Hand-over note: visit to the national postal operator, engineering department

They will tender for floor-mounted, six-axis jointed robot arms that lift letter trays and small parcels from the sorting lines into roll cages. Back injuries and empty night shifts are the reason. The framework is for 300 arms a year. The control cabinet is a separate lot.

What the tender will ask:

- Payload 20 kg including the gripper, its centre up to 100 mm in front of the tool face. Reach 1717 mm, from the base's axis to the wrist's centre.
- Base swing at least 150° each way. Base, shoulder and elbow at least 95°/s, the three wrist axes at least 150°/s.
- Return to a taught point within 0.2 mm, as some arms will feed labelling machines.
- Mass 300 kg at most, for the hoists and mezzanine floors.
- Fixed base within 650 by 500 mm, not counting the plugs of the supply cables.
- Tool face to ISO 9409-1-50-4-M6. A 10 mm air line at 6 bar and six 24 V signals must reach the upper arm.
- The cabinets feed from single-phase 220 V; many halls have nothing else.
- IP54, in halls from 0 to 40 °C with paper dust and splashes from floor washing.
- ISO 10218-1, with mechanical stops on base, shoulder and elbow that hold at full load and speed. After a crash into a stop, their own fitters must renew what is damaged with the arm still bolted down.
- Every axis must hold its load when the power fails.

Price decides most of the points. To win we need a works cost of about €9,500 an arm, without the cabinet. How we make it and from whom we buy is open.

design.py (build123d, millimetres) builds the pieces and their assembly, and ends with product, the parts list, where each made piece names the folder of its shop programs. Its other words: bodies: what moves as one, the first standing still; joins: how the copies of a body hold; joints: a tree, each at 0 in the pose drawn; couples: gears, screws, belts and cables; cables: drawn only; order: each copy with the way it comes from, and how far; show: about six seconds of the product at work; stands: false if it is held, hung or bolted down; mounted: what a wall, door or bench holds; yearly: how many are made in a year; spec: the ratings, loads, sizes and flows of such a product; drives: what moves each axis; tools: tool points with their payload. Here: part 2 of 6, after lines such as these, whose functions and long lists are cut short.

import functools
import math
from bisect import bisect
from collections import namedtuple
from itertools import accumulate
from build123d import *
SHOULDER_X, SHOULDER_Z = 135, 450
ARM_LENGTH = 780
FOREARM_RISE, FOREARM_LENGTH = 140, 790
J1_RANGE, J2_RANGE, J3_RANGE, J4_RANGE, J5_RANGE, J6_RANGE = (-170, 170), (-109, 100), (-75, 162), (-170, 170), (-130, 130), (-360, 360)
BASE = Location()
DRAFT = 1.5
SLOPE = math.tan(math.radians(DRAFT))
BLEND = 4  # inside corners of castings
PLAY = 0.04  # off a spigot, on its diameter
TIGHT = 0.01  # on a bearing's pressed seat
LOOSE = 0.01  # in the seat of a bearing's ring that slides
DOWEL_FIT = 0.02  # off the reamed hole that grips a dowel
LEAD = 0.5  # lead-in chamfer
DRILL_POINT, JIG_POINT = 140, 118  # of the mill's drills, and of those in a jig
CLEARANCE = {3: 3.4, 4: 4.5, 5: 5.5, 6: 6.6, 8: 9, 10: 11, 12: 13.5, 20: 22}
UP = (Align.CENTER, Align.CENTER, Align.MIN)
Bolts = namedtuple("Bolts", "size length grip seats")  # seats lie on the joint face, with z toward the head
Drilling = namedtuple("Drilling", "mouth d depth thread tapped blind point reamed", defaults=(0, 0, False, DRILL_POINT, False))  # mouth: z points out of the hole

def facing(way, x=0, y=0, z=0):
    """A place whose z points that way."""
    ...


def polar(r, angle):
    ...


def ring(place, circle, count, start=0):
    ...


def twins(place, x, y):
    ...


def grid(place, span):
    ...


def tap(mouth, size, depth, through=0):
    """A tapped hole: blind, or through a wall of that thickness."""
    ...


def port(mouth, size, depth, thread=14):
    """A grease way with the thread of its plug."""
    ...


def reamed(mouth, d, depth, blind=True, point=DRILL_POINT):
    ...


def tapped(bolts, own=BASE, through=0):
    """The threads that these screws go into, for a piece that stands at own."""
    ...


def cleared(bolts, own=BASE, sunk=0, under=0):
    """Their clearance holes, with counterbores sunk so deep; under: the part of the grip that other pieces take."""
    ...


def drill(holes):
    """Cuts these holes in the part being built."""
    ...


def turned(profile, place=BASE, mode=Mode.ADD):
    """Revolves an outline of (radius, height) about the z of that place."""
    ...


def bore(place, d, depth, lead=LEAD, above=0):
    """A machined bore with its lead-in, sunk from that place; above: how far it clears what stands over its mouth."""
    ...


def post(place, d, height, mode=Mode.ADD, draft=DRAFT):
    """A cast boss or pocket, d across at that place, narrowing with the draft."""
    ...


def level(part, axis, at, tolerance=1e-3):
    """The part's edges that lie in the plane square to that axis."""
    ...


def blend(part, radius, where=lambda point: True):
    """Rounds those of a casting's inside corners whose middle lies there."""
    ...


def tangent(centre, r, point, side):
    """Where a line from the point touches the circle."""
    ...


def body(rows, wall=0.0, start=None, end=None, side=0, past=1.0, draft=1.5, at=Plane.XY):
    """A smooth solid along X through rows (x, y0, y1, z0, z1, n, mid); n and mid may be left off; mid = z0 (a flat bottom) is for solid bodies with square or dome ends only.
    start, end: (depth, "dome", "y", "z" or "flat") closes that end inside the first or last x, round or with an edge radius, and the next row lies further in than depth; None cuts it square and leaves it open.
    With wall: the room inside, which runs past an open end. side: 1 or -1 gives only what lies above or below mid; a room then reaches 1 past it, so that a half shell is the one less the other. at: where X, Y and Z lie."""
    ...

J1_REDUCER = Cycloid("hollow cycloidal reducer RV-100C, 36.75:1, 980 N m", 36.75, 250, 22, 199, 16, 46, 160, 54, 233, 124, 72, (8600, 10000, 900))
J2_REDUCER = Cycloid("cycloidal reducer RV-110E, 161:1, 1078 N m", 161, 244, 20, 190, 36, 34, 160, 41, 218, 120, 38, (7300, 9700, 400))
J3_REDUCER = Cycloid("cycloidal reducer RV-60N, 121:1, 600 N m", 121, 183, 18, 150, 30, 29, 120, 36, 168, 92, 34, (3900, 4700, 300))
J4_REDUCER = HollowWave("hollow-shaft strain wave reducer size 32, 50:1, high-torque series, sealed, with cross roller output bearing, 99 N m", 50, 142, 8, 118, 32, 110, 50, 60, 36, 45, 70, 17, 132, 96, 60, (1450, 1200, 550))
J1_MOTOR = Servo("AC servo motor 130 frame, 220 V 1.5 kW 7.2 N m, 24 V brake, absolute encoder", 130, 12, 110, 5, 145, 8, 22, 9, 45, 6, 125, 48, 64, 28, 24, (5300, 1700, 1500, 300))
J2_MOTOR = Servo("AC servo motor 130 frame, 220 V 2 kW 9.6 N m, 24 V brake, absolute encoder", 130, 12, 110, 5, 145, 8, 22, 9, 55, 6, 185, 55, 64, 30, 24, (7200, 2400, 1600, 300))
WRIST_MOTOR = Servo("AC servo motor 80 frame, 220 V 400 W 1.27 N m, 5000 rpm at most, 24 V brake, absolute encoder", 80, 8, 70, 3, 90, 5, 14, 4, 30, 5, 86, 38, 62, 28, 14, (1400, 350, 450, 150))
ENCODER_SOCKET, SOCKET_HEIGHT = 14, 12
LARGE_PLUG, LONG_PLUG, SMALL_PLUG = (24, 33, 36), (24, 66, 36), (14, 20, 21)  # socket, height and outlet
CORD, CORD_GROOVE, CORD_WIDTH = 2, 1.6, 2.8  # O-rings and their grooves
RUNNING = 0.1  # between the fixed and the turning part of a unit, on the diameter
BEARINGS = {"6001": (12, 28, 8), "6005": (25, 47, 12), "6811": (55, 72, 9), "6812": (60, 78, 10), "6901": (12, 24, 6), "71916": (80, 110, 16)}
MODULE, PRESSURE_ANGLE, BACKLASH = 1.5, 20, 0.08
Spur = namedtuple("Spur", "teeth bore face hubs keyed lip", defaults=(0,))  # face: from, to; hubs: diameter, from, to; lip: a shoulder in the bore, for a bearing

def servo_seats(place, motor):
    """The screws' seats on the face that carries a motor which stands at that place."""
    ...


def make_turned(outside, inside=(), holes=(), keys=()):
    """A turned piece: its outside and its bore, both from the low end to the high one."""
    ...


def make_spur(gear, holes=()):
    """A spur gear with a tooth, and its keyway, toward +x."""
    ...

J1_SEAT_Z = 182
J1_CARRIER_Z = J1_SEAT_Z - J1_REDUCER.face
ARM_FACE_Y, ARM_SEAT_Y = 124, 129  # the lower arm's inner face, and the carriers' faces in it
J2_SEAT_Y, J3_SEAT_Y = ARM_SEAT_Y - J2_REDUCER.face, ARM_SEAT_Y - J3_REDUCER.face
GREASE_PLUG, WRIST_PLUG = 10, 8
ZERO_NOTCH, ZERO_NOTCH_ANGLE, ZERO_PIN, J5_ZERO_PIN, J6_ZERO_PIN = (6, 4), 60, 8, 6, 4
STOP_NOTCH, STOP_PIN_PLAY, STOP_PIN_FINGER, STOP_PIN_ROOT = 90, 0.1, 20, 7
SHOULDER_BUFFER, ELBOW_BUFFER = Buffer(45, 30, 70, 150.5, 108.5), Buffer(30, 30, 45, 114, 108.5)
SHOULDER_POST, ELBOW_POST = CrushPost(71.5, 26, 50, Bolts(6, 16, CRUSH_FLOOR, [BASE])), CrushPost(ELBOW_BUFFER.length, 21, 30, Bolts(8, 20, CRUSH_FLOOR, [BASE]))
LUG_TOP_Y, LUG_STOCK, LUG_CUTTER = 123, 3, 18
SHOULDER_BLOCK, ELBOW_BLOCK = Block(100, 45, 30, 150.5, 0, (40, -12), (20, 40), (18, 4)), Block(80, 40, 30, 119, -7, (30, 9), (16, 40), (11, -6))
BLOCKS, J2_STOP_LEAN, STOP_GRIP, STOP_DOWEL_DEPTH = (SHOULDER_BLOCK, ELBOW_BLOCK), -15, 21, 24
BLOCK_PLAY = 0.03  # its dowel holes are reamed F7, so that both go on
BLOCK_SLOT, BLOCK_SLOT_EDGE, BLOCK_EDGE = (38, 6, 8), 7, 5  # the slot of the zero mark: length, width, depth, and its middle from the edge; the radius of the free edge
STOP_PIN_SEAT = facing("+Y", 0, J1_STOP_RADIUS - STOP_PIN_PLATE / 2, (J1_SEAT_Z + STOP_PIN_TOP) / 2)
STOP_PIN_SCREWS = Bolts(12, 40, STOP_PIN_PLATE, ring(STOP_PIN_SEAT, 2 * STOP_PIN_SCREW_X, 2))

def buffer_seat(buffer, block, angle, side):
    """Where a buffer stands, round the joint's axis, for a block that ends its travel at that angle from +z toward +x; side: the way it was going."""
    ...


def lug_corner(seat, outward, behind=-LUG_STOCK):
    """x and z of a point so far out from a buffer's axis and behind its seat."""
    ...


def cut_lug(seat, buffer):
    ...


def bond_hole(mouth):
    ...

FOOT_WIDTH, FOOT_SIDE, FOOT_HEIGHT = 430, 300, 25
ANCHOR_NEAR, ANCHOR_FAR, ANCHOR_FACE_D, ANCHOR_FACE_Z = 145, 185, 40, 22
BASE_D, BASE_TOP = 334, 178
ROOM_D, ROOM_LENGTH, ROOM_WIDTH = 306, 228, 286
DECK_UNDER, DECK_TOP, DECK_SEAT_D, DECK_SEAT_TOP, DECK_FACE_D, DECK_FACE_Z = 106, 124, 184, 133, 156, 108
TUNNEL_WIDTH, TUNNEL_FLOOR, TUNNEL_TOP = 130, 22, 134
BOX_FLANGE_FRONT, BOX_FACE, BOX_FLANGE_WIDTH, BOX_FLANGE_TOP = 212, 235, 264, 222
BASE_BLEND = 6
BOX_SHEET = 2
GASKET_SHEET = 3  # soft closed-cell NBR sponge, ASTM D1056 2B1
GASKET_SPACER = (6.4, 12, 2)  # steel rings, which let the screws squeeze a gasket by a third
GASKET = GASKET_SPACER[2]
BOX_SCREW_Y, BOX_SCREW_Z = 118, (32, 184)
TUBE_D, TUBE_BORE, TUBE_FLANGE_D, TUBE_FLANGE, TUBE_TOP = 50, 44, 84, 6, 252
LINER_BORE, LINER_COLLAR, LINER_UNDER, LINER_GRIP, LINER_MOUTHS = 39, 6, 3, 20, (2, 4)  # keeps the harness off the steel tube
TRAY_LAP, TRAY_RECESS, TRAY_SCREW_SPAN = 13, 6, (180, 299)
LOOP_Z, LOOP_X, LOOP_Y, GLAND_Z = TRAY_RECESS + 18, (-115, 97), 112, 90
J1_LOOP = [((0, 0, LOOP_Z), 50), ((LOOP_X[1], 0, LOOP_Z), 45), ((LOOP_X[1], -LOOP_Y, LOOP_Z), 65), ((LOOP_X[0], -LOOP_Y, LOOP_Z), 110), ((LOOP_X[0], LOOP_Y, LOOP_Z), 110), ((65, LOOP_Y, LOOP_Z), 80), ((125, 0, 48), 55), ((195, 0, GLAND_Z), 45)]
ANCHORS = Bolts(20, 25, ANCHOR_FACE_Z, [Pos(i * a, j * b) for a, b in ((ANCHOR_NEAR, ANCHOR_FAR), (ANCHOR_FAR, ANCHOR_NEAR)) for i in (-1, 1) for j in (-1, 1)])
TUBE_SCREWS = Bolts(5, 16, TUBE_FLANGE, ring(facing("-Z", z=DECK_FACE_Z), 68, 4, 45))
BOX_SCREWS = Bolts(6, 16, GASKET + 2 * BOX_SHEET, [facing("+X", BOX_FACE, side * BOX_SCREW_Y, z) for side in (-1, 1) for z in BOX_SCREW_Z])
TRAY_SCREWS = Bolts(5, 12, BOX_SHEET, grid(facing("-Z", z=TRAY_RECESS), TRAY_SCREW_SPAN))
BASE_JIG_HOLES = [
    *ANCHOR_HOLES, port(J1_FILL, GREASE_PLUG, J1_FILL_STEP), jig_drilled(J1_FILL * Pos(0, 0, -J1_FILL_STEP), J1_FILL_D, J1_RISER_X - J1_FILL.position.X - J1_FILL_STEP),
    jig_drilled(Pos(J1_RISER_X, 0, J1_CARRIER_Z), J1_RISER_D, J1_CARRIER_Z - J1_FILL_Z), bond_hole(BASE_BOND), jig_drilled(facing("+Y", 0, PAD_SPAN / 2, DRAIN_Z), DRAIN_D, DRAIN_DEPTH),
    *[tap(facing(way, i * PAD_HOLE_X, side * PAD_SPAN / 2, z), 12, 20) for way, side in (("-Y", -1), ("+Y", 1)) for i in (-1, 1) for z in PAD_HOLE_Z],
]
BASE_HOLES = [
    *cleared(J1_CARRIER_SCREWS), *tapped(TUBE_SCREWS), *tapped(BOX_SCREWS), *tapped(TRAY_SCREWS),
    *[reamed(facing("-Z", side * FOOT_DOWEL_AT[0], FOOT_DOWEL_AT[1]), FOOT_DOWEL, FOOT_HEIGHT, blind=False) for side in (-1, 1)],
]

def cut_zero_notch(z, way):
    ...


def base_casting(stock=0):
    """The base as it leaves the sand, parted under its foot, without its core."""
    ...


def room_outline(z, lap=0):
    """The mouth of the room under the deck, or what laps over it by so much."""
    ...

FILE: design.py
@functools.cache
def base_room():
    """The core: the room under the deck, and the harness tunnel to the box."""
    with BuildPart() as part:
        extrude(room_outline(-5), amount=DECK_UNDER + 5, taper=DRAFT)
        fillet(level(part, "Z", DECK_UNDER), BASE_BLEND)
        for x, top in ((ROOM_LENGTH / 2, DECK_UNDER - 8), (BASE_D / 2 + 3, TUNNEL_TOP)):
            with BuildSketch(Plane.YZ.offset(x)):
                with Locations((0, (TUNNEL_FLOOR + top) / 2)):
                    RectangleRounded(TUNNEL_WIDTH, top - TUNNEL_FLOOR, 15)
            extrude(amount=BOX_FACE + 30 - x)
    return part.part


def make_base():
    with BuildPart() as part:
        add(base_casting())
        add(base_room(), mode=Mode.SUBTRACT)
        bore(Pos(0, 0, DECK_SEAT_TOP), J1_REDUCER.carrier, DECK_SEAT_TOP - J1_CARRIER_Z)
        bore(facing("-Z", z=DECK_UNDER), DECK_FACE_D, DECK_FACE_Z - DECK_UNDER, 0)
        bore(facing("-Z", z=DECK_FACE_Z), TUBE_D, J1_CARRIER_Z - DECK_UNDER)
        for seat in ANCHORS.seats:
            bore(seat * Pos(0, 0, FOOT_HEIGHT), ANCHOR_FACE_D, FOOT_HEIGHT - ANCHOR_FACE_Z, 0)
        extrude(room_outline(0, TRAY_LAP + 1), amount=TRAY_RECESS, mode=Mode.SUBTRACT)
        cut_zero_notch(BASE_TOP - ZERO_NOTCH[1], 1)
        drill(BASE_HOLES + BASE_JIG_HOLES)
    return part.part


def make_harness_tray():
    with BuildPart() as part:
        extrude(room_outline(0, TRAY_LAP), amount=BOX_SHEET)
        drill([Drilling(mouth, CLEARANCE[TRAY_SCREWS.size], BOX_SHEET) for mouth in grid(Pos(0, 0, BOX_SHEET), TRAY_SCREW_SPAN)])
    return part.part


def looped(u, w):
    """Points and directions of a line that keeps its place in the bundle, u and w from the J1 axis, from the cable tube round the loop to the gland."""
    points = [Vector(point) for point in ((0, 0, DECK_FACE_Z), *(corner for corner, _ in J1_LOOP), (BOX_FACE, 0, GLAND_Z))]
    legs, off = [(b - a).normalized() for a, b in zip(points, points[1:])], Vector(u, w)
    stations = [(points[0] + off, legs[0])]
    for corner, (_, radius), before, after in zip(points[1:], J1_LOOP, legs, legs[1:]):
        cut = radius * math.tan(math.radians(before.get_angle(after) / 2))
        stations.append((corner - before * cut + off, before))
        off = off.rotate(Axis((0, 0, 0), before.cross(after)), before.get_angle(after))
        stations.append((corner + after * cut + off, after))
    return [*stations, (points[-1] + off, legs[-1])]


# ---------------------------------------------------------------- connector box
BOX_BACK, BOX_WIDTH, BOX_BOTTOM, BOX_TOP, BOX_EAR, BOX_BEND = 350, 210, 18, 198, 130, 2
BOX_FRONT, BOX_MIDDLE = BOX_FACE + BOX_SHEET + GASKET, (BOX_BOTTOM + BOX_TOP) / 2
GLAND_PLATE = (2 * BOX_EAR, BOX_TOP - BOX_BOTTOM + 8)  # shuts the box off from the base
GLAND_THREAD, GLAND_HEX, GLAND_NUT = 50, 60, 6
BOX_LIP = 6  # top and bottom reach so far onto the ears; all their seams are welded through and dressed before the coat
HATCH, LID, LID_SCREW_SPAN = (120, 96), (160, 136), (142, 118)
BOARD, BOARD_THICKNESS, BOARD_SCREW_SPAN, STANDOFF, STANDOFF_D = (84, 56), 1.6, (74, 46), 8, 4.2
BOARD_CORNER, BOARD_HOLE, BOARD_PLUG_AT = 3, 3.2, (-14, -20)
CELL_AT, CELL_PEGS, CELL_PEG = (-26, 13), [(2.75, 6), (49.25, -6)], 2.65  # AA holder, from its plus pin
CLINCH_D = 5.4
INLET, INLET_WINDOW, INLET_SCREW_SPAN, INLET_FLANGE, INLET_LEVERS = (43, 140), (35, 112), (32, 130), 5, 57  # size 24 B bulkhead housing
INLET_HEIGHT, INLET_PIN_Z, INLET_PIN, INLET_LEVER = 28, 16, 9, (82, 24, 6)  # the last: span, width and thickness
Poles = namedtuple("Poles", "at d pitch count")  # at: along the housing
POWER_POLES = [Poles(0, 2, (8, 10), (3, 10))]
POWER_X, SIGNAL_X, SIGNAL_Z, AIR_Z, INLET_BACK = 317, 264, 145, 75, 14
SOCKET_THREAD, SOCKET_HEX, SOCKET_FLANGE = 25, 30, 4  # round bulkhead sockets
UNION_THREAD, UNION_HEX, UNION_NUT, AIR_TUBE = 16, 21, 5, 10
EARTH_D, EARTH_AT = 6, (274, 15)
GLAND_PLATE_PLACE, GLAND_PLACE = facing("+X", BOX_FACE, 0, BOX_MIDDLE), facing("-X", BOX_FACE, 0, GLAND_Z)
HATCH_PLACE = facing("+X", BOX_BACK, 0, BOX_MIDDLE)
LID_PLACE = HATCH_PLACE * Pos(0, 0, GASKET)
BOARD_PLACE = facing("-X", BOX_BACK + GASKET + BOX_SHEET - STANDOFF, 0, BOX_MIDDLE)
POWER_INLET, SIGNAL_INLET, AIR_INLET = (facing("+Y", x, BOX_WIDTH / 2, z) for x, z in ((POWER_X, BOX_MIDDLE), (SIGNAL_X, SIGNAL_Z), (SIGNAL_X, AIR_Z)))
EARTH_PLACE = Pos(*EARTH_AT, BOX_TOP)
LID_SCREWS = Bolts(4, 10, GASKET + BOX_SHEET, grid(HATCH_PLACE, LID_SCREW_SPAN))
INLET_SCREWS = Bolts(4, 12, INLET_FLANGE, grid(POWER_INLET, INLET_SCREW_SPAN))
BOARD_SCREWS = Bolts(3, 6, BOARD_THICKNESS, grid(BOARD_PLACE, BOARD_SCREW_SPAN))
CLINCH_PLACES = [seat * Pos(0, 0, -BOX_SHEET) * Rot(180, 0, 0) for seat in LID_SCREWS.seats + INLET_SCREWS.seats]
BOX_HOLES = [
    *[Drilling(seat, CLINCH_D, BOX_SHEET) for seat in LID_SCREWS.seats + INLET_SCREWS.seats], *cleared(BOX_SCREWS, under=GASKET + BOX_SHEET),
    Drilling(SIGNAL_INLET, SOCKET_THREAD + 0.4, BOX_SHEET), Drilling(AIR_INLET, UNION_THREAD + 0.4, BOX_SHEET),
]
BOX_WINDOWS = [(HATCH_PLACE, HATCH, 8), (POWER_INLET, INLET_WINDOW, 3)]


def make_connector_box():
    """The back with both sides and their ears, between the box's bottom and its top."""
    t, zone, side = BOX_SHEET, BOX_BEND + BOX_SHEET, BOX_WIDTH / 2
    with BuildPart() as part:
        with BuildSketch(Plane.XY.offset(BOX_BOTTOM + t)):
            Polygon((BOX_BACK, 0), (BOX_BACK, side), (BOX_FRONT + t, side), (BOX_FRONT + t, BOX_EAR), (BOX_FRONT, BOX_EAR), (BOX_FRONT, side - t), (BOX_BACK - t, side - t), (BOX_BACK - t, 0), align=None)
            for corner, radius in (((BOX_BACK, side), zone), ((BOX_BACK - t, side - t), BOX_BEND), ((BOX_FRONT + t, side), BOX_BEND), ((BOX_FRONT, side - t), zone)):
                fillet(vertices().sort_by_distance((*corner, 0))[0], radius)
            mirror(about=Plane.XZ)
        extrude(amount=BOX_TOP - BOX_BOTTOM - 2 * t)
        for place, size, corner in BOX_WINDOWS:
            with BuildSketch(Plane(place)):
                RectangleRounded(*size, corner)
            extrude(amount=-t, mode=Mode.SUBTRACT)
        drill(BOX_HOLES)
    return part.part


def box_end(holes=()):
    """A plate that lies on the edges of back, sides and ears, and follows their outside."""
    t, side = BOX_SHEET, BOX_WIDTH / 2
    half = [(BOX_BACK, side), (BOX_FRONT + t, side), (BOX_FRONT + t, side + BOX_LIP), (BOX_FRONT, side + BOX_LIP)]
    with BuildPart() as part:
        with BuildSketch():
            Polygon(*half, *[(x, -y) for x, y in half[::-1]], align=None)
            fillet(vertices().group_by(Axis.X)[-1], BOX_BEND + t)
            fillet(vertices().group_by(Axis.X)[1].filter_by(lambda v: abs(v.Y) < side + 1), BOX_BEND)
        extrude(amount=t)
        drill(holes)
    return part.part


def make_box_bottom():
    return box_end()


def make_box_top():
    return box_end([Drilling(Pos(*EARTH_AT, BOX_SHEET), CLEARANCE[EARTH_D], BOX_SHEET)])


def flat_piece(size, corner, thickness, holes, window=None):
    """A cut sheet: a rounded rectangle with holes (x, y, diameter) and a window."""
    with BuildPart() as part:
        with BuildSketch():
            RectangleRounded(*size, corner)
            if window:
                RectangleRounded(*window, 8, mode=Mode.SUBTRACT)
            for x, y, d in holes:
                with Locations((x, y)):
                    Circle(d / 2, mode=Mode.SUBTRACT)
        extrude(amount=thickness)
    return part.part


def spots(span, d):
    return [(place.position.X, place.position.Y, d) for place in grid(BASE, span)]


def box_spots(d):
    return [(side * BOX_SCREW_Y, z - BOX_MIDDLE, d) for side in (-1, 1) for z in BOX_SCREW_Z]


def make_gland_plate():
    return flat_piece(GLAND_PLATE, 5, BOX_SHEET, box_spots(CLEARANCE[6]) + [(0, GLAND_Z - BOX_MIDDLE, GLAND_THREAD + 0.4)])


def make_box_gasket():
    return flat_piece(GLAND_PLATE, 5, GASKET_SHEET, box_spots(GASKET_SPACER[1] + 0.2), (BOX_WIDTH - 20, BOX_TOP - BOX_BOTTOM - 10))


def make_box_lid():
    return flat_piece(LID, 8, BOX_SHEET, spots(LID_SCREW_SPAN, CLEARANCE[4]) + spots(BOARD_SCREW_SPAN, STANDOFF_D))


def make_lid_gasket():
    return flat_piece(LID, 8, GASKET_SHEET, spots(LID_SCREW_SPAN, GASKET_SPACER[1] + 0.2), HATCH)


def make_battery_board():
    return flat_piece(BOARD, BOARD_CORNER, BOARD_THICKNESS, spots(BOARD_SCREW_SPAN, BOARD_HOLE) + [(CELL_AT[0] + x, CELL_AT[1] + y, CELL_PEG) for x, y in CELL_PEGS])


def contacts(poles, mode=Mode.ADD):
    for group in poles:
        with Locations((0, group.at, INLET_PIN_Z)):
            with GridLocations(*group.pitch, *group.count):
                Cylinder(group.d / 2, INLET_PIN, align=UP, mode=mode)


def make_inlet(poles):
    with BuildPart() as part:
        with BuildSketch():
            RectangleRounded(*INLET, 4)
        extrude(amount=INLET_FLANGE)
        with BuildSketch():
            RectangleRounded(INLET[0], INLET_WINDOW[1] + 8, 5)
        extrude(amount=INLET_HEIGHT)
        # Locking levers
        with Locations((0, 0, 8)):
            with GridLocations(0, INLET_LEVER[0], 1, 2):
                Box(INLET_LEVERS, INLET_LEVER[1], 8, align=UP)
        with BuildSketch(Plane.XY.offset(INLET_HEIGHT)):
            RectangleRounded(*INLET_WINDOW, 3)
        extrude(amount=INLET_PIN_Z - INLET_HEIGHT, mode=Mode.SUBTRACT)
        with BuildSketch():
            RectangleRounded(INLET_WINDOW[0] - 2, INLET_WINDOW[1] - 2, 3)
        extrude(amount=-INLET_BACK)
        contacts(poles)
        drill([Drilling(seat, CLEARANCE[4], INLET_FLANGE) for seat in grid(Pos(0, 0, INLET_FLANGE), INLET_SCREW_SPAN)])
    return part.part


def make_nut(size, flats, height):
    with BuildPart() as part:
        with BuildSketch():
            RegularPolygon(flats / 2, 6, major_radius=False)
            Circle(size / 2, mode=Mode.SUBTRACT)
        extrude(amount=height)
    return part.part


def make_bulkhead(passage):
    """A union or socket that goes through a wall; z = 0 is the wall's outer face."""
    with BuildPart() as part:
        with BuildSketch():
            RegularPolygon(UNION_HEX / 2 - 1, 6, major_radius=False)
        extrude(amount=5)
        with Locations((0, 0, -14)):
            Cylinder(UNION_THREAD / 2, 28, align=UP)
            Cylinder(passage / 2, 28, align=UP, mode=Mode.SUBTRACT)
    return part.part


def make_round_socket():
    """It takes a large plug; z = 0 is the wall's outer face."""
    r, barrel, top = SOCKET_THREAD / 2, LARGE_PLUG[0] / 2, SOCKET_FLANGE + SOCKET_HEIGHT - 2
    with BuildPart() as part:
        turned([(0, -INLET_BACK), (r, -INLET_BACK), (r, 0), (SOCKET_HEX / 2, 0), (SOCKET_HEX / 2, SOCKET_FLANGE), (barrel, SOCKET_FLANGE), (barrel, top), (barrel - 1.5, top), (barrel - 1.5, SOCKET_FLANGE), (0, SOCKET_FLANGE)])
        with Locations((barrel - 2, 0, SOCKET_FLANGE)):
            Box(2, 2.5, top - SOCKET_FLANGE, align=UP)
    return part.part


def make_harness_gland(leads):
    """z = 0 is the wall's face, and leads are x, y and diameter."""
    r = GLAND_THREAD / 2
    with BuildPart() as part:
        with BuildSketch():
            RegularPolygon(GLAND_HEX / 2 - 2, 6, major_radius=False)
        extrude(amount=6)
        turned([(0, -12), (r, -12), (r, 8), (r + 3, 8), (r + 3, 20), (r - 3, 26), (0, 26)])
        drill([Drilling(Pos(x, y, 26), d, 38) for x, y, d in leads])
    return part.part


def make_clinch_nut():
    with BuildPart() as part:
        turned([(2, -0.9), (CLINCH_D / 2, -0.9), (CLINCH_D / 2, 0), (3.95, 0), (3.95, 2), (2, 2)])
    return part.part


# ---------------------------------------------------------------- J1 drive and turret
J1_PINION = Spur(29, 22, (29, 45), [(36, J1_MOTOR.shoulder, 29)], True)  # z as on the motor
J1_WHEEL = Spur(95, 60.03, (2, 16), [(96, 0, 2), (64, 16, 18)], False)  # its bore passes over the bearing's seat
J1_WHEEL_Z, J1_INPUT_FLANGE = 208, 8.5
J1_BEARING_Z, J1_BEARING_SEAT = J1_WHEEL_Z + 18, BEARINGS["6812"][1] + LOOSE
J1_SEAL = (TUBE_D, 65, 8)
J1_SEAL_Z = J1_BEARING_Z + BEARINGS["6812"][2] + 1
J1_MOTOR_X, J1_MOTOR_Z = MODULE * (J1_PINION.teeth + J1_WHEEL.teeth) / 2, 255
PINION_WELL_D, PINION_WELL_Z, WHEEL_ROOM_D, WHEEL_ROOM_TOP = 50, 199.5, 154, 228
END_WASHER = 3
TURRET_PARTING = 76
DISC_D, DISC_TOP, DISC_CORNER_Y, DISC_EDGE = 330, 224, 92, 7
HUMP_D, HUMP_TOP = 192, 252
MOTOR_PAD_BACK, MOTOR_PAD_NEAR = 159, -63
BOSS_D, BOSS_LIP_Y, BOSS_RECESS_D, BOSS_FACE_D, BOSS_WALL = 252, -20, 208, 190, 24
WEB_NEAR, WEB_FAR, WEB_FRONT_X, WEB_BACK, RIM_WIDTH = 68, 85, -156, (134, 266), 24
RIB_X, RIB_WIDTH, RIB_Y = -62, 20, 12
WINDOW_AT = (-8, 299)  # its gland clears the lower arm over the stop's whole stroke
J2_ZERO_RADIUS, J2_LUG_NOSE, J2_LUG_BACK = 154, 134, [(-200, 238), (-140, 214), (16, 214), (62, 305)]  # the lug between the shoulder's stops stands on the disc, and carries the conduit's gland; its front passes over the connector box's flange
# The trunk's conduit ends in a flanged gland at the turret, and in a threaded one on its plug at the elbow
CONDUIT_D, CONDUIT_HOLE, CONDUIT_FLANGE, CONDUIT_SCREW_SPAN, CONDUIT_SPIGOT, CONDUIT_SOCKET = 34.5, 36, 6, 54, 16, (42, 26)
TRUNK = [(0, 6.5, 13), (-6, -5.5, 10), (6, -5.5, AIR_TUBE)]  # power, signals, air: their places in the bundle
TRUNK_SHIFT = 4.5  # off the J1 axis
TURRET_LEADS = [(5.5, -11.7, 10), (-5.5, -11.7, 10), (14.4, -3, 6), (-14.4, -3, 6)]  # power to J1 and J2, then their encoders: their places beside the trunk
LEAD_CLAMP, LEAD_CLAMP_Y, LEAD_HEIGHT = (64, 16, 52), -76, 42
J2_INPUT_LENGTH, J3_INPUT_LENGTH = 104, 89
SHOULDER = (-SHOULDER_X, SHOULDER_Z)

J1_REDUCER_PLACE = facing("-Z", z=J1_SEAT_Z)
J1_MOTOR_PLACE = facing("-Z", J1_MOTOR_X, 0, J1_MOTOR_Z) * Rot(0, 0, 90)
J2_REDUCER_PLACE = facing("+Y", -SHOULDER_X, J2_SEAT_Y, SHOULDER_Z)
J2_MOTOR_PLACE = facing("+Y", -SHOULDER_X, 0, SHOULDER_Z)
TUBE_PLACE = Pos(0, 0, DECK_FACE_Z)
# Five of the fourteen case screws go in from above, into nuts; the nine under the cheek and the motor are turned round. All pass through plain holes of the case.
J1_CASE_SEATS = ring(Pos(0, 0, J1_SEAT_Z), J1_REDUCER.case_circle, 14, -90)
J1_TOP_SCREWS = Bolts(10, 60, 27, [J1_CASE_SEATS[k] for k in range(-2, 3)])
J1_UNDER_SCREWS = Bolts(10, 40, J1_REDUCER.flange, [J1_CASE_SEATS[k] * Rot(180, 0, 0) for k in range(3, 12)])
J1_MOTOR_SCREWS = Bolts(8, 30, J1_MOTOR.flange, servo_seats(J1_MOTOR_PLACE, J1_MOTOR))
J2_MOTOR_SCREWS = Bolts(8, 25, J2_MOTOR.flange, servo_seats(J2_MOTOR_PLACE, J2_MOTOR))
J2_CASE_SCREWS = Bolts(12, 40, J2_REDUCER.flange, ring(J2_REDUCER_PLACE, J2_REDUCER.case_circle, 12, 15))
J1_WHEEL_SCREWS = Bolts(5, 16, 8.5, ring(BASE, 82, 6))  # from the centre gear's shoulder
J1_WHEEL_HOLES = cleared(J1_WHEEL_SCREWS, sunk=J1_WHEEL.face[1] - J1_WHEEL_SCREWS.grip)
J1_INPUT_HOLES = tapped(J1_WHEEL_SCREWS, through=J1_INPUT_FLANGE)
SHOULDER_PLACE = Pos(-SHOULDER_X, 0, SHOULDER_Z)
J2_BUFFER_SEATS = [buffer_seat(SHOULDER_BUFFER, SHOULDER_BLOCK, limit + J2_STOP_LEAN, side) for limit, side in zip(J2_RANGE, (-1, 1))]  # from the shoulder's axis, as is the next
J2_LUG_MIDDLE = Rot(0, sum(J2_RANGE) / 2 + J2_STOP_LEAN + 180, 0)
J2_ZERO = J2_LUG_MIDDLE * facing("+Y", 0, LUG_TOP_Y, J2_ZERO_RADIUS)
CRUSH_POST_SCREWS = SHOULDER_POST.screw._replace(seats=[SHOULDER_PLACE * seat for seat in J2_BUFFER_SEATS])
HARNESS_WINDOW = facing("+Y", WINDOW_AT[0], LUG_TOP_Y, WINDOW_AT[1])
WINDOW_SCREWS = Bolts(5, 12, CONDUIT_FLANGE, ring(HARNESS_WINDOW, CONDUIT_SCREW_SPAN, 2))
LEAD_CLAMP_PLACE = Pos(0, LEAD_CLAMP_Y, HUMP_TOP - SLOPE * (TURRET_PARTING - LEAD_CLAMP_Y)) * Rot(DRAFT, 0, 0)
LEAD_CLAMP_SCREWS = Bolts(5, 40, 30, ring(LEAD_CLAMP_PLACE, LEAD_CLAMP[0] - 14, 2))
J2_FILL = facing("-Y", -SHOULDER_X, 0, SHOULDER_Z + 78)
J1_VENT = facing("+Z", -46, -36, HUMP_TOP - 2.5)
TOP_HOLES = cleared(J1_TOP_SCREWS, sunk=DISC_TOP - J1_SEAT_Z - J1_TOP_SCREWS.grip)
TURRET_HOLES = [
    *TOP_HOLES, *tapped(J1_UNDER_SCREWS), *tapped(STOP_PIN_SCREWS), *tapped(J1_MOTOR_SCREWS),
    *tapped(J2_MOTOR_SCREWS), *tapped(J2_CASE_SCREWS), *tapped(WINDOW_SCREWS), reamed(SHOULDER_PLACE * J2_ZERO, ZERO_PIN, 16), tap(J2_FILL, GREASE_PLUG, 0, BOSS_WALL), port(J1_VENT, GREASE_PLUG, 23),
]
TURRET_JIG_HOLES = [*tapped(LEAD_CLAMP_SCREWS), *tapped(CRUSH_POST_SCREWS)]
TUBE_OUTSIDE = [(TUBE_FLANGE_D / 2 - LEAD, -TUBE_FLANGE), (TUBE_FLANGE_D / 2, LEAD - TUBE_FLANGE), (TUBE_FLANGE_D / 2, 0), ((TUBE_D - PLAY) / 2, 0), ((TUBE_D - PLAY) / 2, TUBE_TOP - DECK_FACE_Z - 2), (TUBE_D / 2 - 1, TUBE_TOP - DECK_FACE_Z)]
TUBE_INSIDE = [(TUBE_BORE / 2 + 1, -TUBE_FLANGE), (TUBE_BORE / 2, 1 - TUBE_FLANGE), (TUBE_BORE / 2, TUBE_TOP - DECK_FACE_Z - 1), (TUBE_BORE / 2 + 1, TUBE_TOP - DECK_FACE_Z)]
TUBE_HOLES = cleared(TUBE_SCREWS, TUBE_PLACE)
TUBE_GROOVE_D, TUBE_GROOVE_Z = TUBE_D - 2 * CORD_GROOVE, 9  # its O-ring keeps the J1 grease out of the base


def across(y):
    return Plane.XZ.offset(-y)


def roof(parting, low, high, stock=0, lean=SLOPE):
    """A slab along x whose top falls away from the parting on both sides; with stock, its underside rises away from it."""
    reach = 250
    with BuildPart() as part:
        with BuildSketch(Plane.YZ):
            belly = [(parting, low - stock - reach * math.tan(math.radians(1.02)))] if stock else []
            Polygon((parting - reach, low - stock), *belly, (parting + reach, low - stock), (parting + reach, high - lean * reach), (parting, high), (parting - reach, high - lean * reach), align=None)
        extrude(amount=reach, both=True)
    return part.part


def drafted(corners, near, far, parting):
    """Adds a slab whose outline of (x, z) lies on the parting, drawn toward both sides."""
    for plane, flip, height in ((across(parting), 1, parting - near), (Plane(facing("+Y", y=parting)), -1, far - parting)):
        if height:
            with BuildSketch(plane) as outline:
                Polygon(*[(x, flip * z) for x, z in corners[::flip]], align=None)
            extrude(outline.sketch, amount=height, taper=DRAFT)


def shoulder_lug():
    """The outline of the lug between the shoulder's two stops."""
    half, nose = SHOULDER_BUFFER.width / 2 + 3, (SHOULDER_PLACE * J2_LUG_MIDDLE * Pos(0, 0, J2_LUG_NOSE)).position
    front, back = ([(x - SHOULDER_X, z + SHOULDER_Z) for x, z in (lug_corner(seat, -half), lug_corner(seat, half))] for seat in J2_BUFFER_SEATS)
    return [*front, *J2_LUG_BACK, *back[::-1], (nose.X, nose.Z)]

@functools.cache
def turret_casting(stock=0):
    """The turret as it leaves the sand, parted in the middle of its web, without its cores."""
    r, parting = DISC_D / 2, TURRET_PARTING
    spread = SLOPE * DISC_CORNER_Y
    front, back = tangent(SHOULDER, BOSS_D / 2 - 1, (WEB_FRONT_X, DISC_TOP - 12), -1), tangent(SHOULDER, BOSS_D / 2 - 1, WEB_BACK, 1)
    with BuildPart() as part:
        # Disc
        with BuildSketch(Plane.XY.offset(J1_SEAT_Z - 10)):
            with BuildLine():
                corner = math.sqrt(r * r - (DISC_CORNER_Y + 18) ** 2)
                ThreePointArc((-r, 0), (0, -r), (r, 0))
                Polyline((r, 0), (r + spread, DISC_CORNER_Y), (corner, DISC_CORNER_Y + 18))
                ThreePointArc((corner, DISC_CORNER_Y + 18), (0, r), (-corner, DISC_CORNER_Y + 18))
                Polyline((-corner, DISC_CORNER_Y + 18), (-r - spread, DISC_CORNER_Y), (-r, 0))
            make_face()
            fillet(vertices().filter_by(lambda v: v.Y > 1), 24)
        extrude(amount=DISC_TOP - J1_SEAT_Z + 20)
        add(roof(parting, J1_SEAT_Z, DISC_TOP, stock / 2), mode=Mode.INTERSECT)
        fillet(part.edges().filter_by(lambda e: min((e @ 0).Z, (e @ 1).Z) > DISC_TOP - 10 and e.length < DISC_D - 20 or e.geom_type == GeomType.ELLIPSE and (e @ 0).Z > DISC_TOP - 10), DISC_EDGE)
        # Hump over the centre gear, and the motor's pad
        with BuildPart() as hump:
            with BuildSketch(Plane.XY.offset(DISC_TOP - 12)):
                with BuildLine():
                    ThreePointArc((-HUMP_D / 2, 0), (0, -HUMP_D / 2), (HUMP_D / 2, 0))
                    Polyline((HUMP_D / 2, 0), (HUMP_D / 2 + spread, parting), (-HUMP_D / 2 - spread, parting), (-HUMP_D / 2, 0))
                make_face()
            extrude(amount=HUMP_TOP - DISC_TOP + 20)
            add(roof(parting, J1_SEAT_Z, HUMP_TOP), mode=Mode.INTERSECT)
            fillet(hump.edges().filter_by(lambda e: min((e @ 0).Z, (e @ 1).Z) > HUMP_TOP - 8 and (e @ 0.5).Y < parting - 1), DISC_EDGE)
        with BuildPart() as pad:
            with BuildSketch(Plane.XY.offset(DISC_TOP - 12)):
                near, lean = 2 * J1_MOTOR_X - MOTOR_PAD_BACK, SLOPE * (parting - MOTOR_PAD_NEAR)
                Polygon((near + 2, MOTOR_PAD_NEAR), (MOTOR_PAD_BACK - lean, MOTOR_PAD_NEAR), (MOTOR_PAD_BACK, parting), (near + 2 - lean, parting), align=None)
                fillet(vertices().group_by(Axis.Y)[0], 10)
            extrude(amount=J1_MOTOR_Z - DISC_TOP + 22)
            add(roof(parting, J1_SEAT_Z, J1_MOTOR_Z + 5), mode=Mode.INTERSECT)
        # Cheek: web, front rim, rib and boss
        foot = DISC_TOP - 12
        drafted([(WEB_FRONT_X, foot), (MOTOR_PAD_BACK + 1, foot), (MOTOR_PAD_BACK + 1, J1_MOTOR_Z + 6), WEB_BACK, back, SHOULDER, front], WEB_NEAR, WEB_FAR, parting)
        drafted([(WEB_FRONT_X + 0.5, foot), (WEB_FRONT_X + RIM_WIDTH + 4, foot), (front[0] + RIM_WIDTH - 3, front[1] + 7), (front[0] + 0.5, front[1])], BOSS_LIP_Y + 4.5, parting, parting)
        drafted([(RIB_X + i * RIB_WIDTH / 2, z) for i, z in ((-1, foot), (1, foot), (1, SHOULDER_Z - 80), (-1, SHOULDER_Z - 80))], RIB_Y, parting, parting)
        boss = facing("-Y", -SHOULDER_X, parting, SHOULDER_Z)
        with BuildPart() as drum:
            post(boss, BOSS_D, parting - BOSS_LIP_Y)
            post(boss * Rot(180, 0, 0), BOSS_D, J2_SEAT_Y - parting + stock)
            turned([(0, parting + 3), (BOSS_RECESS_D / 2 - 2, parting + 3), (BOSS_RECESS_D / 2, parting - BOSS_LIP_Y), (0, parting - BOSS_LIP_Y)], boss, Mode.SUBTRACT)
            fillet(level(drum, "Y", BOSS_LIP_Y) + level(drum, "Y", -3), 4)
        drafted(shoulder_lug(), parting, LUG_TOP_Y, parting)
        blend(part, BLEND, lambda p: 0 < p.Y < WEB_NEAR + 1 and abs(p.X - RIB_X) < RIB_WIDTH + 2 and HUMP_TOP - 12 < p.Z < SHOULDER_Z - 90)
    return part.part


@functools.cache
def gear_room():
    """The core under the turret, which leaves the centre gear's room as cast."""
    with BuildPart() as part:
        r, top = J1_REDUCER.body / 2 - 4, J1_SEAT_Z + J1_REDUCER.inner
        turned([(0, J1_SEAT_Z - 8), (r, J1_SEAT_Z - 8), (r, top), (WHEEL_ROOM_D / 2, top), (WHEEL_ROOM_D / 2, WHEEL_ROOM_TOP), (0, WHEEL_ROOM_TOP)])
        fillet(level(part, "Z", WHEEL_ROOM_TOP), 3)
    return part.part


def make_turret():
    with BuildPart() as part:
        add(turret_casting())
        add(gear_room(), mode=Mode.SUBTRACT)
        bore(J1_REDUCER_PLACE, J1_REDUCER.body, J1_REDUCER.inner + 3, 1)
        under = lambda z: facing("-Z", z=z)
        bore(under(WHEEL_ROOM_TOP), J1_BEARING_SEAT, J1_SEAL_Z - 1 - WHEEL_ROOM_TOP)
        bore(under(J1_SEAL_Z - 1), J1_SEAL[1] + 6, 1, 0)
        bore(under(J1_SEAL_Z), J1_SEAL[1], J1_SEAL[2])
        bore(under(J1_SEAL_Z), TUBE_D + 2, 30, 0)
        with BuildSketch(Plane.XY.offset(J1_MOTOR_Z)):
            with Locations((J1_MOTOR_X, WEB_NEAR - 1.5)):
                RectangleRounded(J1_MOTOR.frame + 70, 160, 25, align=(Align.CENTER, Align.MAX))
        extrude(amount=8, mode=Mode.SUBTRACT)
        bore(Pos(J1_MOTOR_X, 0, J1_MOTOR_Z), J1_MOTOR.pilot, J1_MOTOR.pilot_height + 1)
        bore(Pos(J1_MOTOR_X, 0, J1_MOTOR_Z), PINION_WELL_D, J1_MOTOR_Z - PINION_WELL_Z, 0)
        bore(J2_REDUCER_PLACE, J2_REDUCER.body, J2_SEAT_Y - BOSS_WALL, 1)
        bore(facing("-Y", -SHOULDER_X, -3, SHOULDER_Z), BOSS_FACE_D, 3, 0)
        bore(facing("-Y", -SHOULDER_X, 0, SHOULDER_Z), J2_MOTOR.pilot, BOSS_WALL)
        bore(HARNESS_WINDOW, CONDUIT_HOLE, LUG_TOP_Y - WEB_NEAR, 0)
        with Locations(STOP_PIN_SEAT):
            Box(STOP_NOTCH, DISC_TOP - J1_SEAT_Z + 10, DISC_D / 2 - STOP_PIN_SEAT.position.Y + 1, align=UP, mode=Mode.SUBTRACT)
        for seat in J2_BUFFER_SEATS:
            cut_lug(SHOULDER_PLACE * seat, SHOULDER_BUFFER)
        cut_zero_notch(J1_SEAT_Z + ZERO_NOTCH[1], -1)
        drill(TURRET_HOLES + TURRET_JIG_HOLES)
    return part.part


def make_cable_tube():
    r, low, high = TUBE_OUTSIDE[3][0], TUBE_GROOVE_Z, TUBE_GROOVE_Z + CORD_WIDTH
    groove = [(r, low), (TUBE_GROOVE_D / 2, low), (TUBE_GROOVE_D / 2, high), (r, high)]
    return make_turned(TUBE_OUTSIDE[:4] + groove + TUBE_OUTSIDE[4:], TUBE_INSIDE, TUBE_HOLES)


def liner_outside():
    """z as on the cable tube."""
    r, grip, top = TUBE_BORE / 2 - 0.1, TUBE_BORE / 2 + 0.04, TUBE_TOP - DECK_FACE_Z
    return [(r - 0.3, -TUBE_FLANGE - LINER_UNDER), (r, 1 - TUBE_FLANGE - LINER_UNDER), (r, top - LINER_GRIP - 1), (grip, top - LINER_GRIP), (grip, top), (TUBE_D / 2 - 1, top), (TUBE_D / 2 - 1, top + LINER_COLLAR)]


def make_tube_liner():
    outside = liner_outside()
    ends = outside[0][1], outside[-1][1]
    with BuildPart() as part:
        turned([*outside, *[(LINER_BORE / 2, z) for z in ends[::-1]]])
        for z, radius in zip(ends, LINER_MOUTHS):
            fillet(level(part, "Z", z).sort_by(SortBy.RADIUS)[0], radius)
    return part.part


def make_lead_clamp():
    width, depth, height = LEAD_CLAMP
    with BuildPart() as part:
        Box(width, depth, height, align=UP)
        fillet(part.edges().filter_by(Axis.Z), 3)
        drill([Drilling(facing("+Y", u, depth / 2, LEAD_HEIGHT), d, depth) for u, _, d in TURRET_LEADS] + cleared(LEAD_CLAMP_SCREWS, LEAD_CLAMP_PLACE, sunk=height - LEAD_CLAMP_SCREWS.grip))
    return part.part


def make_conduit_gland():
    """It takes the conduit's end and grips the lines that come out of it; z = 0 is the wall's face."""
    (d, height), spigot = CONDUIT_SOCKET, CONDUIT_HOLE / 2 - 0.3
    with BuildPart() as part:
        with BuildSketch():
            Circle(d / 2 + 1)
            SlotCenterToCenter(CONDUIT_SCREW_SPAN, 12)
        extrude(amount=CONDUIT_FLANGE)
        turned([(0, -CONDUIT_SPIGOT), (spigot - 1, -CONDUIT_SPIGOT), (spigot, 1 - CONDUIT_SPIGOT), (spigot, 0), (d / 2, 0), (d / 2, height), (CONDUIT_D / 2, height), (CONDUIT_D / 2, CONDUIT_FLANGE), (0, CONDUIT_FLANGE)])
        drill([Drilling(Pos(u, w, CONDUIT_FLANGE), line, CONDUIT_FLANGE + CONDUIT_SPIGOT) for u, w, line in TRUNK] + cleared(WINDOW_SCREWS, HARNESS_WINDOW))
    return part.part


def make_j1_pinion():
    return make_spur(J1_PINION)


def make_j1_centre_gear():
    return make_spur(J1_WHEEL, J1_WHEEL_HOLES)


def make_j1_input_sleeve():
    """The hollow reducer's input; z = 0 is the centre gear's shoulder."""
    r, top, low = (BEARINGS["6812"][0] + TIGHT) / 2, J1_SEAL_Z - 1.5 - J1_WHEEL_Z, J1_CARRIER_Z + 20 - J1_WHEEL_Z
    stem, flange = (J1_REDUCER.hole - RUNNING) / 2, J1_WHEEL.hubs[0][0] / 2
    return make_turned([(stem, low), (stem, -J1_INPUT_FLANGE), (flange, -J1_INPUT_FLANGE), (flange, 0), (r, 0), (r, top - LEAD), (r - LEAD, top)], [(TUBE_D / 2 + 1, low), (TUBE_D / 2 + 1, top)], J1_INPUT_HOLES)


def end_washer(motor):
    r, hole = motor.shaft / 2 + 4, CLEARANCE[motor.end_screw] / 2
    return [(r, 0), (r, END_WASHER - LEAD), (r - LEAD, END_WASHER)], [(hole, 0), (hole, END_WASHER)]


def make_j1_end_washer():
    return make_turned(*end_washer(J1_MOTOR))


def make_wrist_end_washer():
    return make_turned(*end_washer(WRIST_MOTOR))


# ---------------------------------------------------------------- lower arm
ARM_PARTING, ARM_NEAR, ARM_WALL = 168, 127, 14
# Along the arm from J2: front and back edge, and the outer face
ARM_STATIONS = [(-116, -116, 116, 216), (15, -116, 115, 216), (80, -117, 99, 216), (140, -120, 77, 215), (200, -124, 65, 214), (270, -126, 61, 213), (370, -120, 61, 211),
                (490, -109, 64, 209), (600, -100, 68, 207), (670, -96, 72, 206), (722, -97, 85, 205), (768, -99, 98, 205), (879, -99, 99, 205)]
ARM_FULLNESS, ARM_ROOM = 6, (102, 694)
ARM_AXES = Plane(origin=(0, 0, 0), x_dir=(0, 0, 1), z_dir=(0, 1, 0))
Hub = namedtuple("Hub", "z unit inner_d outer_d outer_y recess_d screw")
SHOULDER_HUB = Hub(0, J2_REDUCER, 204, 194, 219, 156, 12)
ELBOW_HUB = Hub(ARM_LENGTH, J3_REDUCER, 168, 160, 208, 124, 10)
HUBS = (SHOULDER_HUB, ELBOW_HUB)
HUB_FLOOR_Y, HUB_COVER, HUB_PLUG_BOSS, HUB_DIMPLE_Y = 149, 2, 28, 135
CORE_HOLES = [(-32, 250), (-16, 560)]
CORE_HOLE_D, CORE_PLUG_D, CORE_PLUG_Y = 46, 51, 129.5
FAR_CORE_HOLES = [(-28, 320, 209), (-20, 480, 206)]  # x, z and the level of the seat
STOP_BOSS_Y = 158  # the wall is thicker behind the stop blocks
J3_ZERO_AT, ZERO_TAB = (-66, 103), (26, 30)
CLAMP_X, CLAMP_Z, CLAMP_SEAT_Y, CLAMP_PAD = -20, (230, 570), 217, (78, 62)
CLAMP, CLAMP_SCREW_SPAN = (71, 30, 58), 52  # DIN 3015-1, group 5
ARM_LUG_X, ARM_LUG_Z, ARM_LUG = -107, 646, (34, 30)

CARRIER_SCREWS = [Bolts(hub.screw, 40, HUB_FLOOR_Y - ARM_SEAT_Y, ring(facing("+Y", 0, ARM_SEAT_Y, hub.z), hub.unit.carrier_circle, 12, 15)) for hub in HUBS]
HUB_COVER_PLACES = [facing("+Y", 0, hub.outer_y, hub.z) for hub in HUBS]
HUB_COVER_SCREWS = [Bolts(5, 12, HUB_COVER, ring(place, (hub.outer_d + hub.recess_d) / 2, 6)) for hub, place in zip(HUBS, HUB_COVER_PLACES)]
STOP_PLACES = [Pos(0, 0, hub.z) * Rot(0, angle, 0) * facing("-Y", block.shift, ARM_FACE_Y, block.radius) for hub, block, angle in zip(HUBS, BLOCKS, (J2_STOP_LEAN, 180))]
STOP_SCREWS = Bolts(8, 35, STOP_GRIP, [seat for place, block in zip(STOP_PLACES, BLOCKS) for seat in twins(place, *block.screw_at)])
STOP_DOWEL_PLACES = [twins(place, *block.dowel_at) for place, block in zip(STOP_PLACES, BLOCKS)]
PLUG_PLACES = [facing("-Y", x, CORE_PLUG_Y, z) for x, z in CORE_HOLES] + [facing("+Y", x, y, z) for x, z, y in FAR_CORE_HOLES]
ZERO_TABS = [(J2_ZERO.position.X, J2_ZERO.position.Z), J3_ZERO_AT]  # from each hub
CLAMP_PADS = [facing("+Y", CLAMP_X, CLAMP_SEAT_Y, z) for z in CLAMP_Z]
CLAMP_SCREWS = Bolts(6, 50, 40, [seat for place in CLAMP_PADS for seat in ring(place, CLAMP_SCREW_SPAN, 2)])
ARM_BOND = CLAMP_PADS[1] * Pos(-26, -22)
HUB_FILLS = [facing("+Y", 0, HUB_FLOOR_Y + 2, hub.z) for hub in HUBS]
HUB_FILL_HOLES = [tap(mouth, GREASE_PLUG, 0, HUB_FLOOR_Y + 2 - HUB_DIMPLE_Y) for mouth in HUB_FILLS]
ARM_HOLES = [
    *[h for bolts in CARRIER_SCREWS for h in cleared(bolts)], *[h for bolts in HUB_COVER_SCREWS for h in tapped(bolts)], *tapped(STOP_SCREWS),
    *[reamed(place, block.dowel[0] - DOWEL_FIT, STOP_DOWEL_DEPTH + 1, point=JIG_POINT) for block, places in zip(BLOCKS, STOP_DOWEL_PLACES) for place in places], *tapped(CLAMP_SCREWS), bond_hole(ARM_BOND),
    *[reamed(facing("+Y", x, ARM_PARTING + ZERO_TAB[1] / 2, hub.z + z), ZERO_PIN, ZERO_TAB[1], blind=False) for hub, (x, z) in zip(HUBS, ZERO_TABS)],
]


def arm_rows(stations):
    return [(z, front, back, ARM_NEAR, far, ARM_FULLNESS, ARM_PARTING) for z, front, back, far in stations]


@functools.cache
def arm_casting(stock=0):
    """The lower arm as it leaves the sand, parted along its edges, without its cores."""
    with BuildPart() as part:
        add(body(arm_rows(ARM_STATIONS), start=(-ARM_STATIONS[0][0], "z"), end=(ARM_STATIONS[-1][0] - ARM_LENGTH, "z"), draft=3, at=ARM_AXES))
        for hub in HUBS:
            post(facing("-Y", 0, ARM_PARTING - 10, hub.z), hub.inner_d + 6, ARM_PARTING - 10 - ARM_FACE_Y + stock, draft=5)
            post(facing("+Y", 0, ARM_PARTING + 10, hub.z), hub.outer_d + 6, hub.outer_y - ARM_PARTING - 10 + stock, draft=5)
            post(facing("-Y", 0, hub.outer_y + 4, hub.z), hub.recess_d, hub.outer_y + 2 - HUB_FLOOR_Y, Mode.SUBTRACT)
            post(facing("+Y", 0, ARM_FACE_Y - 4, hub.z), HUB_PLUG_BOSS + 2, HUB_DIMPLE_Y - ARM_FACE_Y + 4, Mode.SUBTRACT, 5)
        for place, block in zip(STOP_PLACES, BLOCKS):
            with BuildSketch(Plane(place).offset(-12)):
                RectangleRounded(block.length + 6, block.width + 6, 6)
            extrude(amount=12 + stock, taper=5)
        for way in ("-Y", "+Y"):
            with BuildSketch(Plane(facing(way, ARM_LUG_X + 10, ARM_PARTING, ARM_LUG_Z))):
                RectangleRounded(20, ARM_LUG[0], 4)
            extrude(amount=ARM_LUG[1] / 2, taper=3)
        for hub, (x, z) in zip(HUBS, ZERO_TABS):
            with BuildSketch(across(ARM_PARTING)):
                SlotCenterPoint((0.85 * x, hub.z + 0.85 * z), (x, hub.z + z), ZERO_TAB[0])
            extrude(amount=ZERO_TAB[1] / 2, both=True, taper=3)
        for place in CLAMP_PADS:
            with BuildSketch(Plane(place).offset(-14)):
                RectangleRounded(CLAMP_PAD[0] + 4, CLAMP_PAD[1] + 4, 8)
            extrude(amount=14 + stock, taper=8)
    return part.part


@functools.cache
def arm_room():
    """The long core, from hub to hub."""
    rows = [(ARM_ROOM[0] - ARM_WALL, -117, 93, 216), *ARM_STATIONS[3:10], (ARM_ROOM[1] + ARM_WALL, -96, 79, 205)]
    with BuildPart() as part:
        add(body(arm_rows(rows), ARM_WALL, start=(ARM_WALL + 12, "flat"), end=(ARM_WALL + 12, "flat"), at=ARM_AXES))
        for place, block in zip(STOP_PLACES, BLOCKS):
            with BuildSketch(Plane(place * Pos(0, -22))):
                RectangleRounded(block.length + 24, block.width + 68, 16)
            extrude(amount=ARM_FACE_Y - STOP_BOSS_Y, taper=10, mode=Mode.SUBTRACT)
    return part.part


def make_lower_arm():
    with BuildPart() as part:
        add(arm_casting())
        add(arm_room(), mode=Mode.SUBTRACT)
        for hub in HUBS:
            bore(facing("-Y", 0, ARM_FACE_Y, hub.z), hub.unit.carrier, ARM_SEAT_Y - ARM_FACE_Y)
            inner, outer = HUB_PLUG_BOSS / 2, hub.recess_d / 2 - 4
            turned([(inner, 0), (outer, 0), (outer, 2), (inner, 2)], facing("+Y", 0, HUB_FLOOR_Y, hub.z), Mode.SUBTRACT)
        for place in PLUG_PLACES:
            bore(place * Pos(0, 0, 5), CORE_PLUG_D + 1, 5, 0)
            bore(place, CORE_HOLE_D, 22)
        drill(ARM_HOLES + HUB_FILL_HOLES)
    return part.part


def hub_cover(hub):
    """Its diameter, and its holes as x, y and diameter."""
    return hub.outer_d - 4, [(*polar((hub.outer_d + hub.recess_d) / 4, 60 * k), CLEARANCE[5]) for k in range(6)]


def make_hub_cover(hub):
    d, holes = hub_cover(hub)
    with BuildPart() as part:
        Cylinder(d / 2, HUB_COVER, align=UP)
        drill([Drilling(Pos(x, y, HUB_COVER), hole, HUB_COVER) for x, y, hole in holes])
    return part.part


def make_shoulder_cover():
    return make_hub_cover(SHOULDER_HUB)


def make_elbow_cover():
    return make_hub_cover(ELBOW_HUB)


def block_holes(block):
    screws = STOP_SCREWS._replace(seats=twins(BASE, *block.screw_at))
    return [*cleared(screws, sunk=block.height - STOP_GRIP), *[reamed(mouth * Rot(180, 0, 0), block.dowel[0] + BLOCK_PLAY, block.dowel[1] - STOP_DOWEL_DEPTH + 1.5) for mouth in twins(BASE, *block.dowel_at)]]


def block_slot(block):
    """The outline of the slot, on its floor; it lies on the side of the screws."""
    length, width, depth = BLOCK_SLOT
    with BuildSketch(Plane.XY.offset(block.height - depth)) as outline:
        with Locations((0, math.copysign(block.width / 2 - BLOCK_SLOT_EDGE, block.screw_at[1]))):
            SlotOverall(length, width)
    return outline.sketch


def block_edge(block):
    """Where the long edge lies that is rounded off, away from the screws."""
    return -math.copysign(block.width / 2, block.screw_at[1])


def make_block(block):
    with BuildPart() as part:
        Box(block.length, block.width, block.height, align=UP)
        fillet(level(part, "Z", block.height).filter_by(lambda e: abs((e @ 0.5).Y - block_edge(block)) < 1e-3), BLOCK_EDGE)
        extrude(block_slot(block), amount=BLOCK_SLOT[2], mode=Mode.SUBTRACT)
        drill(block_holes(block))
    return part.part


def make_stop_block():
    return make_block(SHOULDER_BLOCK)


def make_elbow_stop_block():
    return make_block(ELBOW_BLOCK)


def make_conduit_clamp():
    length, width, height = CLAMP
    with BuildPart() as part:
        Box(length, width, height, align=UP)
        fillet(part.edges().filter_by(Axis.Z), 8)
        drill([Drilling(facing("+Y", 0, width / 2, height / 2), CONDUIT_D, width), *cleared(CLAMP_SCREWS._replace(seats=CLAMP_SCREWS.seats[:2]), CLAMP_PADS[0], sunk=height - CLAMP_SCREWS.grip)])
    return part.part


# ---------------------------------------------------------------- elbow and gear case
# The three wheels lie one behind the other on the forearm's axis, each smaller than the way of the pinions that pass it
J4_PINION = Spur(30, 14, (43, 53), [(26, WRIST_MOTOR.shoulder, 43)], True)  # z as on the motor
J5_PINION = Spur(40, 14, (31, 41), [(26, WRIST_MOTOR.shoulder, 31)], True)
J6_PINION = Spur(30, 14, (16, 29), [(26, WRIST_MOTOR.shoulder, 16)], True)
J4_WHEEL = Spur(75, J4_REDUCER.shaft, (0, 10), [], False)
J5_WHEEL = Spur(68, 25, (7, 17), [(40, 0, 7)], True)
J6_WHEEL = Spur(33, 12, (0, 10), [], True)
IDLER = Spur(30, BEARINGS["6001"][1] - TIGHT, (0, 9), [], False, lip=1)  # in the wrist
J4_MOTOR_ANGLE, J5_MOTOR_ANGLE, J6_MOTOR_ANGLE = 52, 116, 220  # about the forearm's axis, from +y toward +z
J4_MOTOR_AT, J5_MOTOR_AT, J6_MOTOR_AT = WRIST_MOTORS_AT = [
    (y, FOREARM_RISE + z) for y, z in (polar(MODULE * (pinion.teeth + wheel.teeth) / 2, angle) for pinion, wheel, angle in ((J4_PINION, J4_WHEEL, J4_MOTOR_ANGLE), (J5_PINION, J5_WHEEL, J5_MOTOR_ANGLE), (J6_PINION, J6_WHEEL, J6_MOTOR_ANGLE)))
]
ELBOW_PARTING, ELBOW_FAR, ELBOW_RIM_Y, ELBOW_POCKET_Y = 75, 90, 39, 70
ELBOW_D, POT_D, J3_MOTOR_Y, POT_WALL, J3_SEAT_D = 216, 184, 33, 24, 192
ELBOW_KNEE, ELBOW_RIB, ELBOW_RIB_Y, ELBOW_RELIEF_Y = (-144, 28), 16, -30, -8
ELBOW_POCKET = [(-134, 66), (-134, 29), (-84, -52), (-66, 66)]
CASE_FRONT, CASE_BACK, CASE_NEAR, CASE_FAR, CASE_LOW, CASE_PEAK, CASE_CORNER = -145, -75, -88, 102, 55, 301, 16
# The gear case from below its floor to its peak: height, front, back, near side, far side and fullness. Its joint face and its motors' face are cut from it.
CASE_STATIONS = [(45, -180, -42, CASE_NEAR, CASE_FAR, 5), (205, -180, -42, CASE_NEAR, CASE_FAR, 5), (235, -177, -47, -86, CASE_FAR, 5), (255, -168, -59, -76, 101, 5),
                 (268, -153, -75, -52, 99, 4), (281, -137, -90, -8, 95, 3), (293, -130, -102, 38, 91, 2.6), (CASE_PEAK, -127, -107, 61, 87, 2.4)]
CASE_BACK_WALL, CASE_STEP = 14, (12, 160)
SHAFT_END_ROOM = (30, 4)  # milled into the back wall, behind the inner shaft
GEAR_ROOMS = [((0, FOREARM_RISE), 74), (J4_MOTOR_AT, 38), (J5_MOTOR_AT, 36), (J6_MOTOR_AT, 37), ((6, 212), 26), ((56, 150), 24)]  # the last two keep the walls even
CASE_SCREW_AT = [(-74, 73), (-75, 180), (-68, 243), (4, 251), (84, 246), (90, 165), (88, 70), (45, 69)]
CASE_DOWEL_AT, DOWEL, DOWEL_SLOT = [(88, 112), (28, 251)], (6, 20), 1  # the second stands in a slot of the cover
EYE_X = -117  # the thread for a lifting eye, in the peak
PAYLOAD_HOLES = [(x, z) for x in (-128, -93) for z in (138, 158, 211)]
CASE_FILL_AT, CASE_VENT_AT = (-116, 106), (-112, 277)  # the grease leaves on the far side of all three gear pairs
COVER_FRONT, COVER_TOP, COVER_INSET, COVER_SHOULDERS = -160, 262, 2, (42, 24)
NECK_D, NECK_FRONT, NECK_GAP, ROOT_D, NECK_RING = 136, -211, 1, 124, 21  # the ring is the step of the neck, as wide as the forearm's root
# The neck's bearing is an angular contact one, set against the cross roller with 1.5 kN; its pressure centre lies 76 mm ahead of it, and the two share the moment by their stiffness.
# Forearm, wrist and 20 kg at 100 mm bend the neck with 266 N m at rest, 780 in a full-load move and 930 at the peak of J3: the cross roller is left with 130, 405 and 480 of its 580 N m.
# The neck's bearing then carries 6 kN, of about 32 kN dynamic and static. The elbow buffer's blow, 1600 N m, gives it 10 kN and the cross roller 830 N m, a quarter of its static moment
NECK_BEARING, NECK_FIT, NECK_SHOULDER_D, NECK_ROOM_D, NECK_ROOM_X = BEARINGS["71916"], 0.03, 102, 112, -210
NECK_DIMPLE, NECK_DIMPLE_ANGLE, J4_ZERO_PIN = 6, 225, 5
# The trunk plugs into the harness of the four upper motors from outside, on a box that lies on its side on the far side of the gear case. Its lid looks forward and carries nothing
JUNCTION, JUNCTION_AT, JUNCTION_Y, JUNCTION_WALL, JUNCTION_LID = (80, 160, 53), (-109, 194), 106, 4, 4
JUNCTION_PAD, JUNCTION_PAD_AT, JUNCTION_SCREW_SPAN = (56, 124), (-112, 196), (20, 90)  # the screws are driven through the socket's window
# The trunk's connector is a size 24 B pair with a frame for six modules of 34.2 x 14.6: one for the 35 A poles, a double one for those of 13 A, two screened ones and one for air
TRUNK_MODULE, AIR_WAY_X = 14.6, 8
TRUNK_POLES = [Poles(-2.5 * TRUNK_MODULE, 4, (8, 0), (4, 1)), Poles(-TRUNK_MODULE, 2.5, (6, 6), (5, 4)), *[Poles(k * TRUNK_MODULE, 1, (4, 4), (5, 3)) for k in (0.5, 1.5)], Poles(2.5 * TRUNK_MODULE, 8, (2 * AIR_WAY_X, 0), (2, 1))]
HOOD_HEIGHT, HOOD_WALL, HOOD_BOSS, HOOD_THREAD, HOOD_THREAD_LENGTH, HOOD_HEX, LEVER_REACH = 76, 3, (48, 8), 40, 12, 46, 26  # the high hood, with its entry on top
LEAD_GROMMET, LEAD_CIRCLE, LEAD_AT, FITTINGS_X, FITTINGS_Y, ELBOW_BOND_AT, JUNCTION_BOND_Z = 40, 26, (140, 234), -122, (161, 130), (165, 130), 170
# A clamp on a flat of the boss holds both leads of the J3 motor inboard of the stop block's sweep
ELBOW_CLAMP, ELBOW_CLAMP_FLAT, ELBOW_CLAMP_Y, ELBOW_CLAMP_Z, ELBOW_CLAMP_LEADS = (44, 16, 20), 56, 63, 105, [(5, 8), (-5, 5)]
J3_LUG_BACKS, J3_LUG_NEAR = ([(-100, 85), (-144.5, 85)], [(-52, 92), (-80, 70), (-80, 157), (-62, 157)]), (ELBOW_PARTING, 55)  # behind the post and the buffer

J3_REDUCER_PLACE = facing("+Y", y=J3_SEAT_Y)
J3_MOTOR_PLACE = facing("+Y", y=J3_MOTOR_Y)
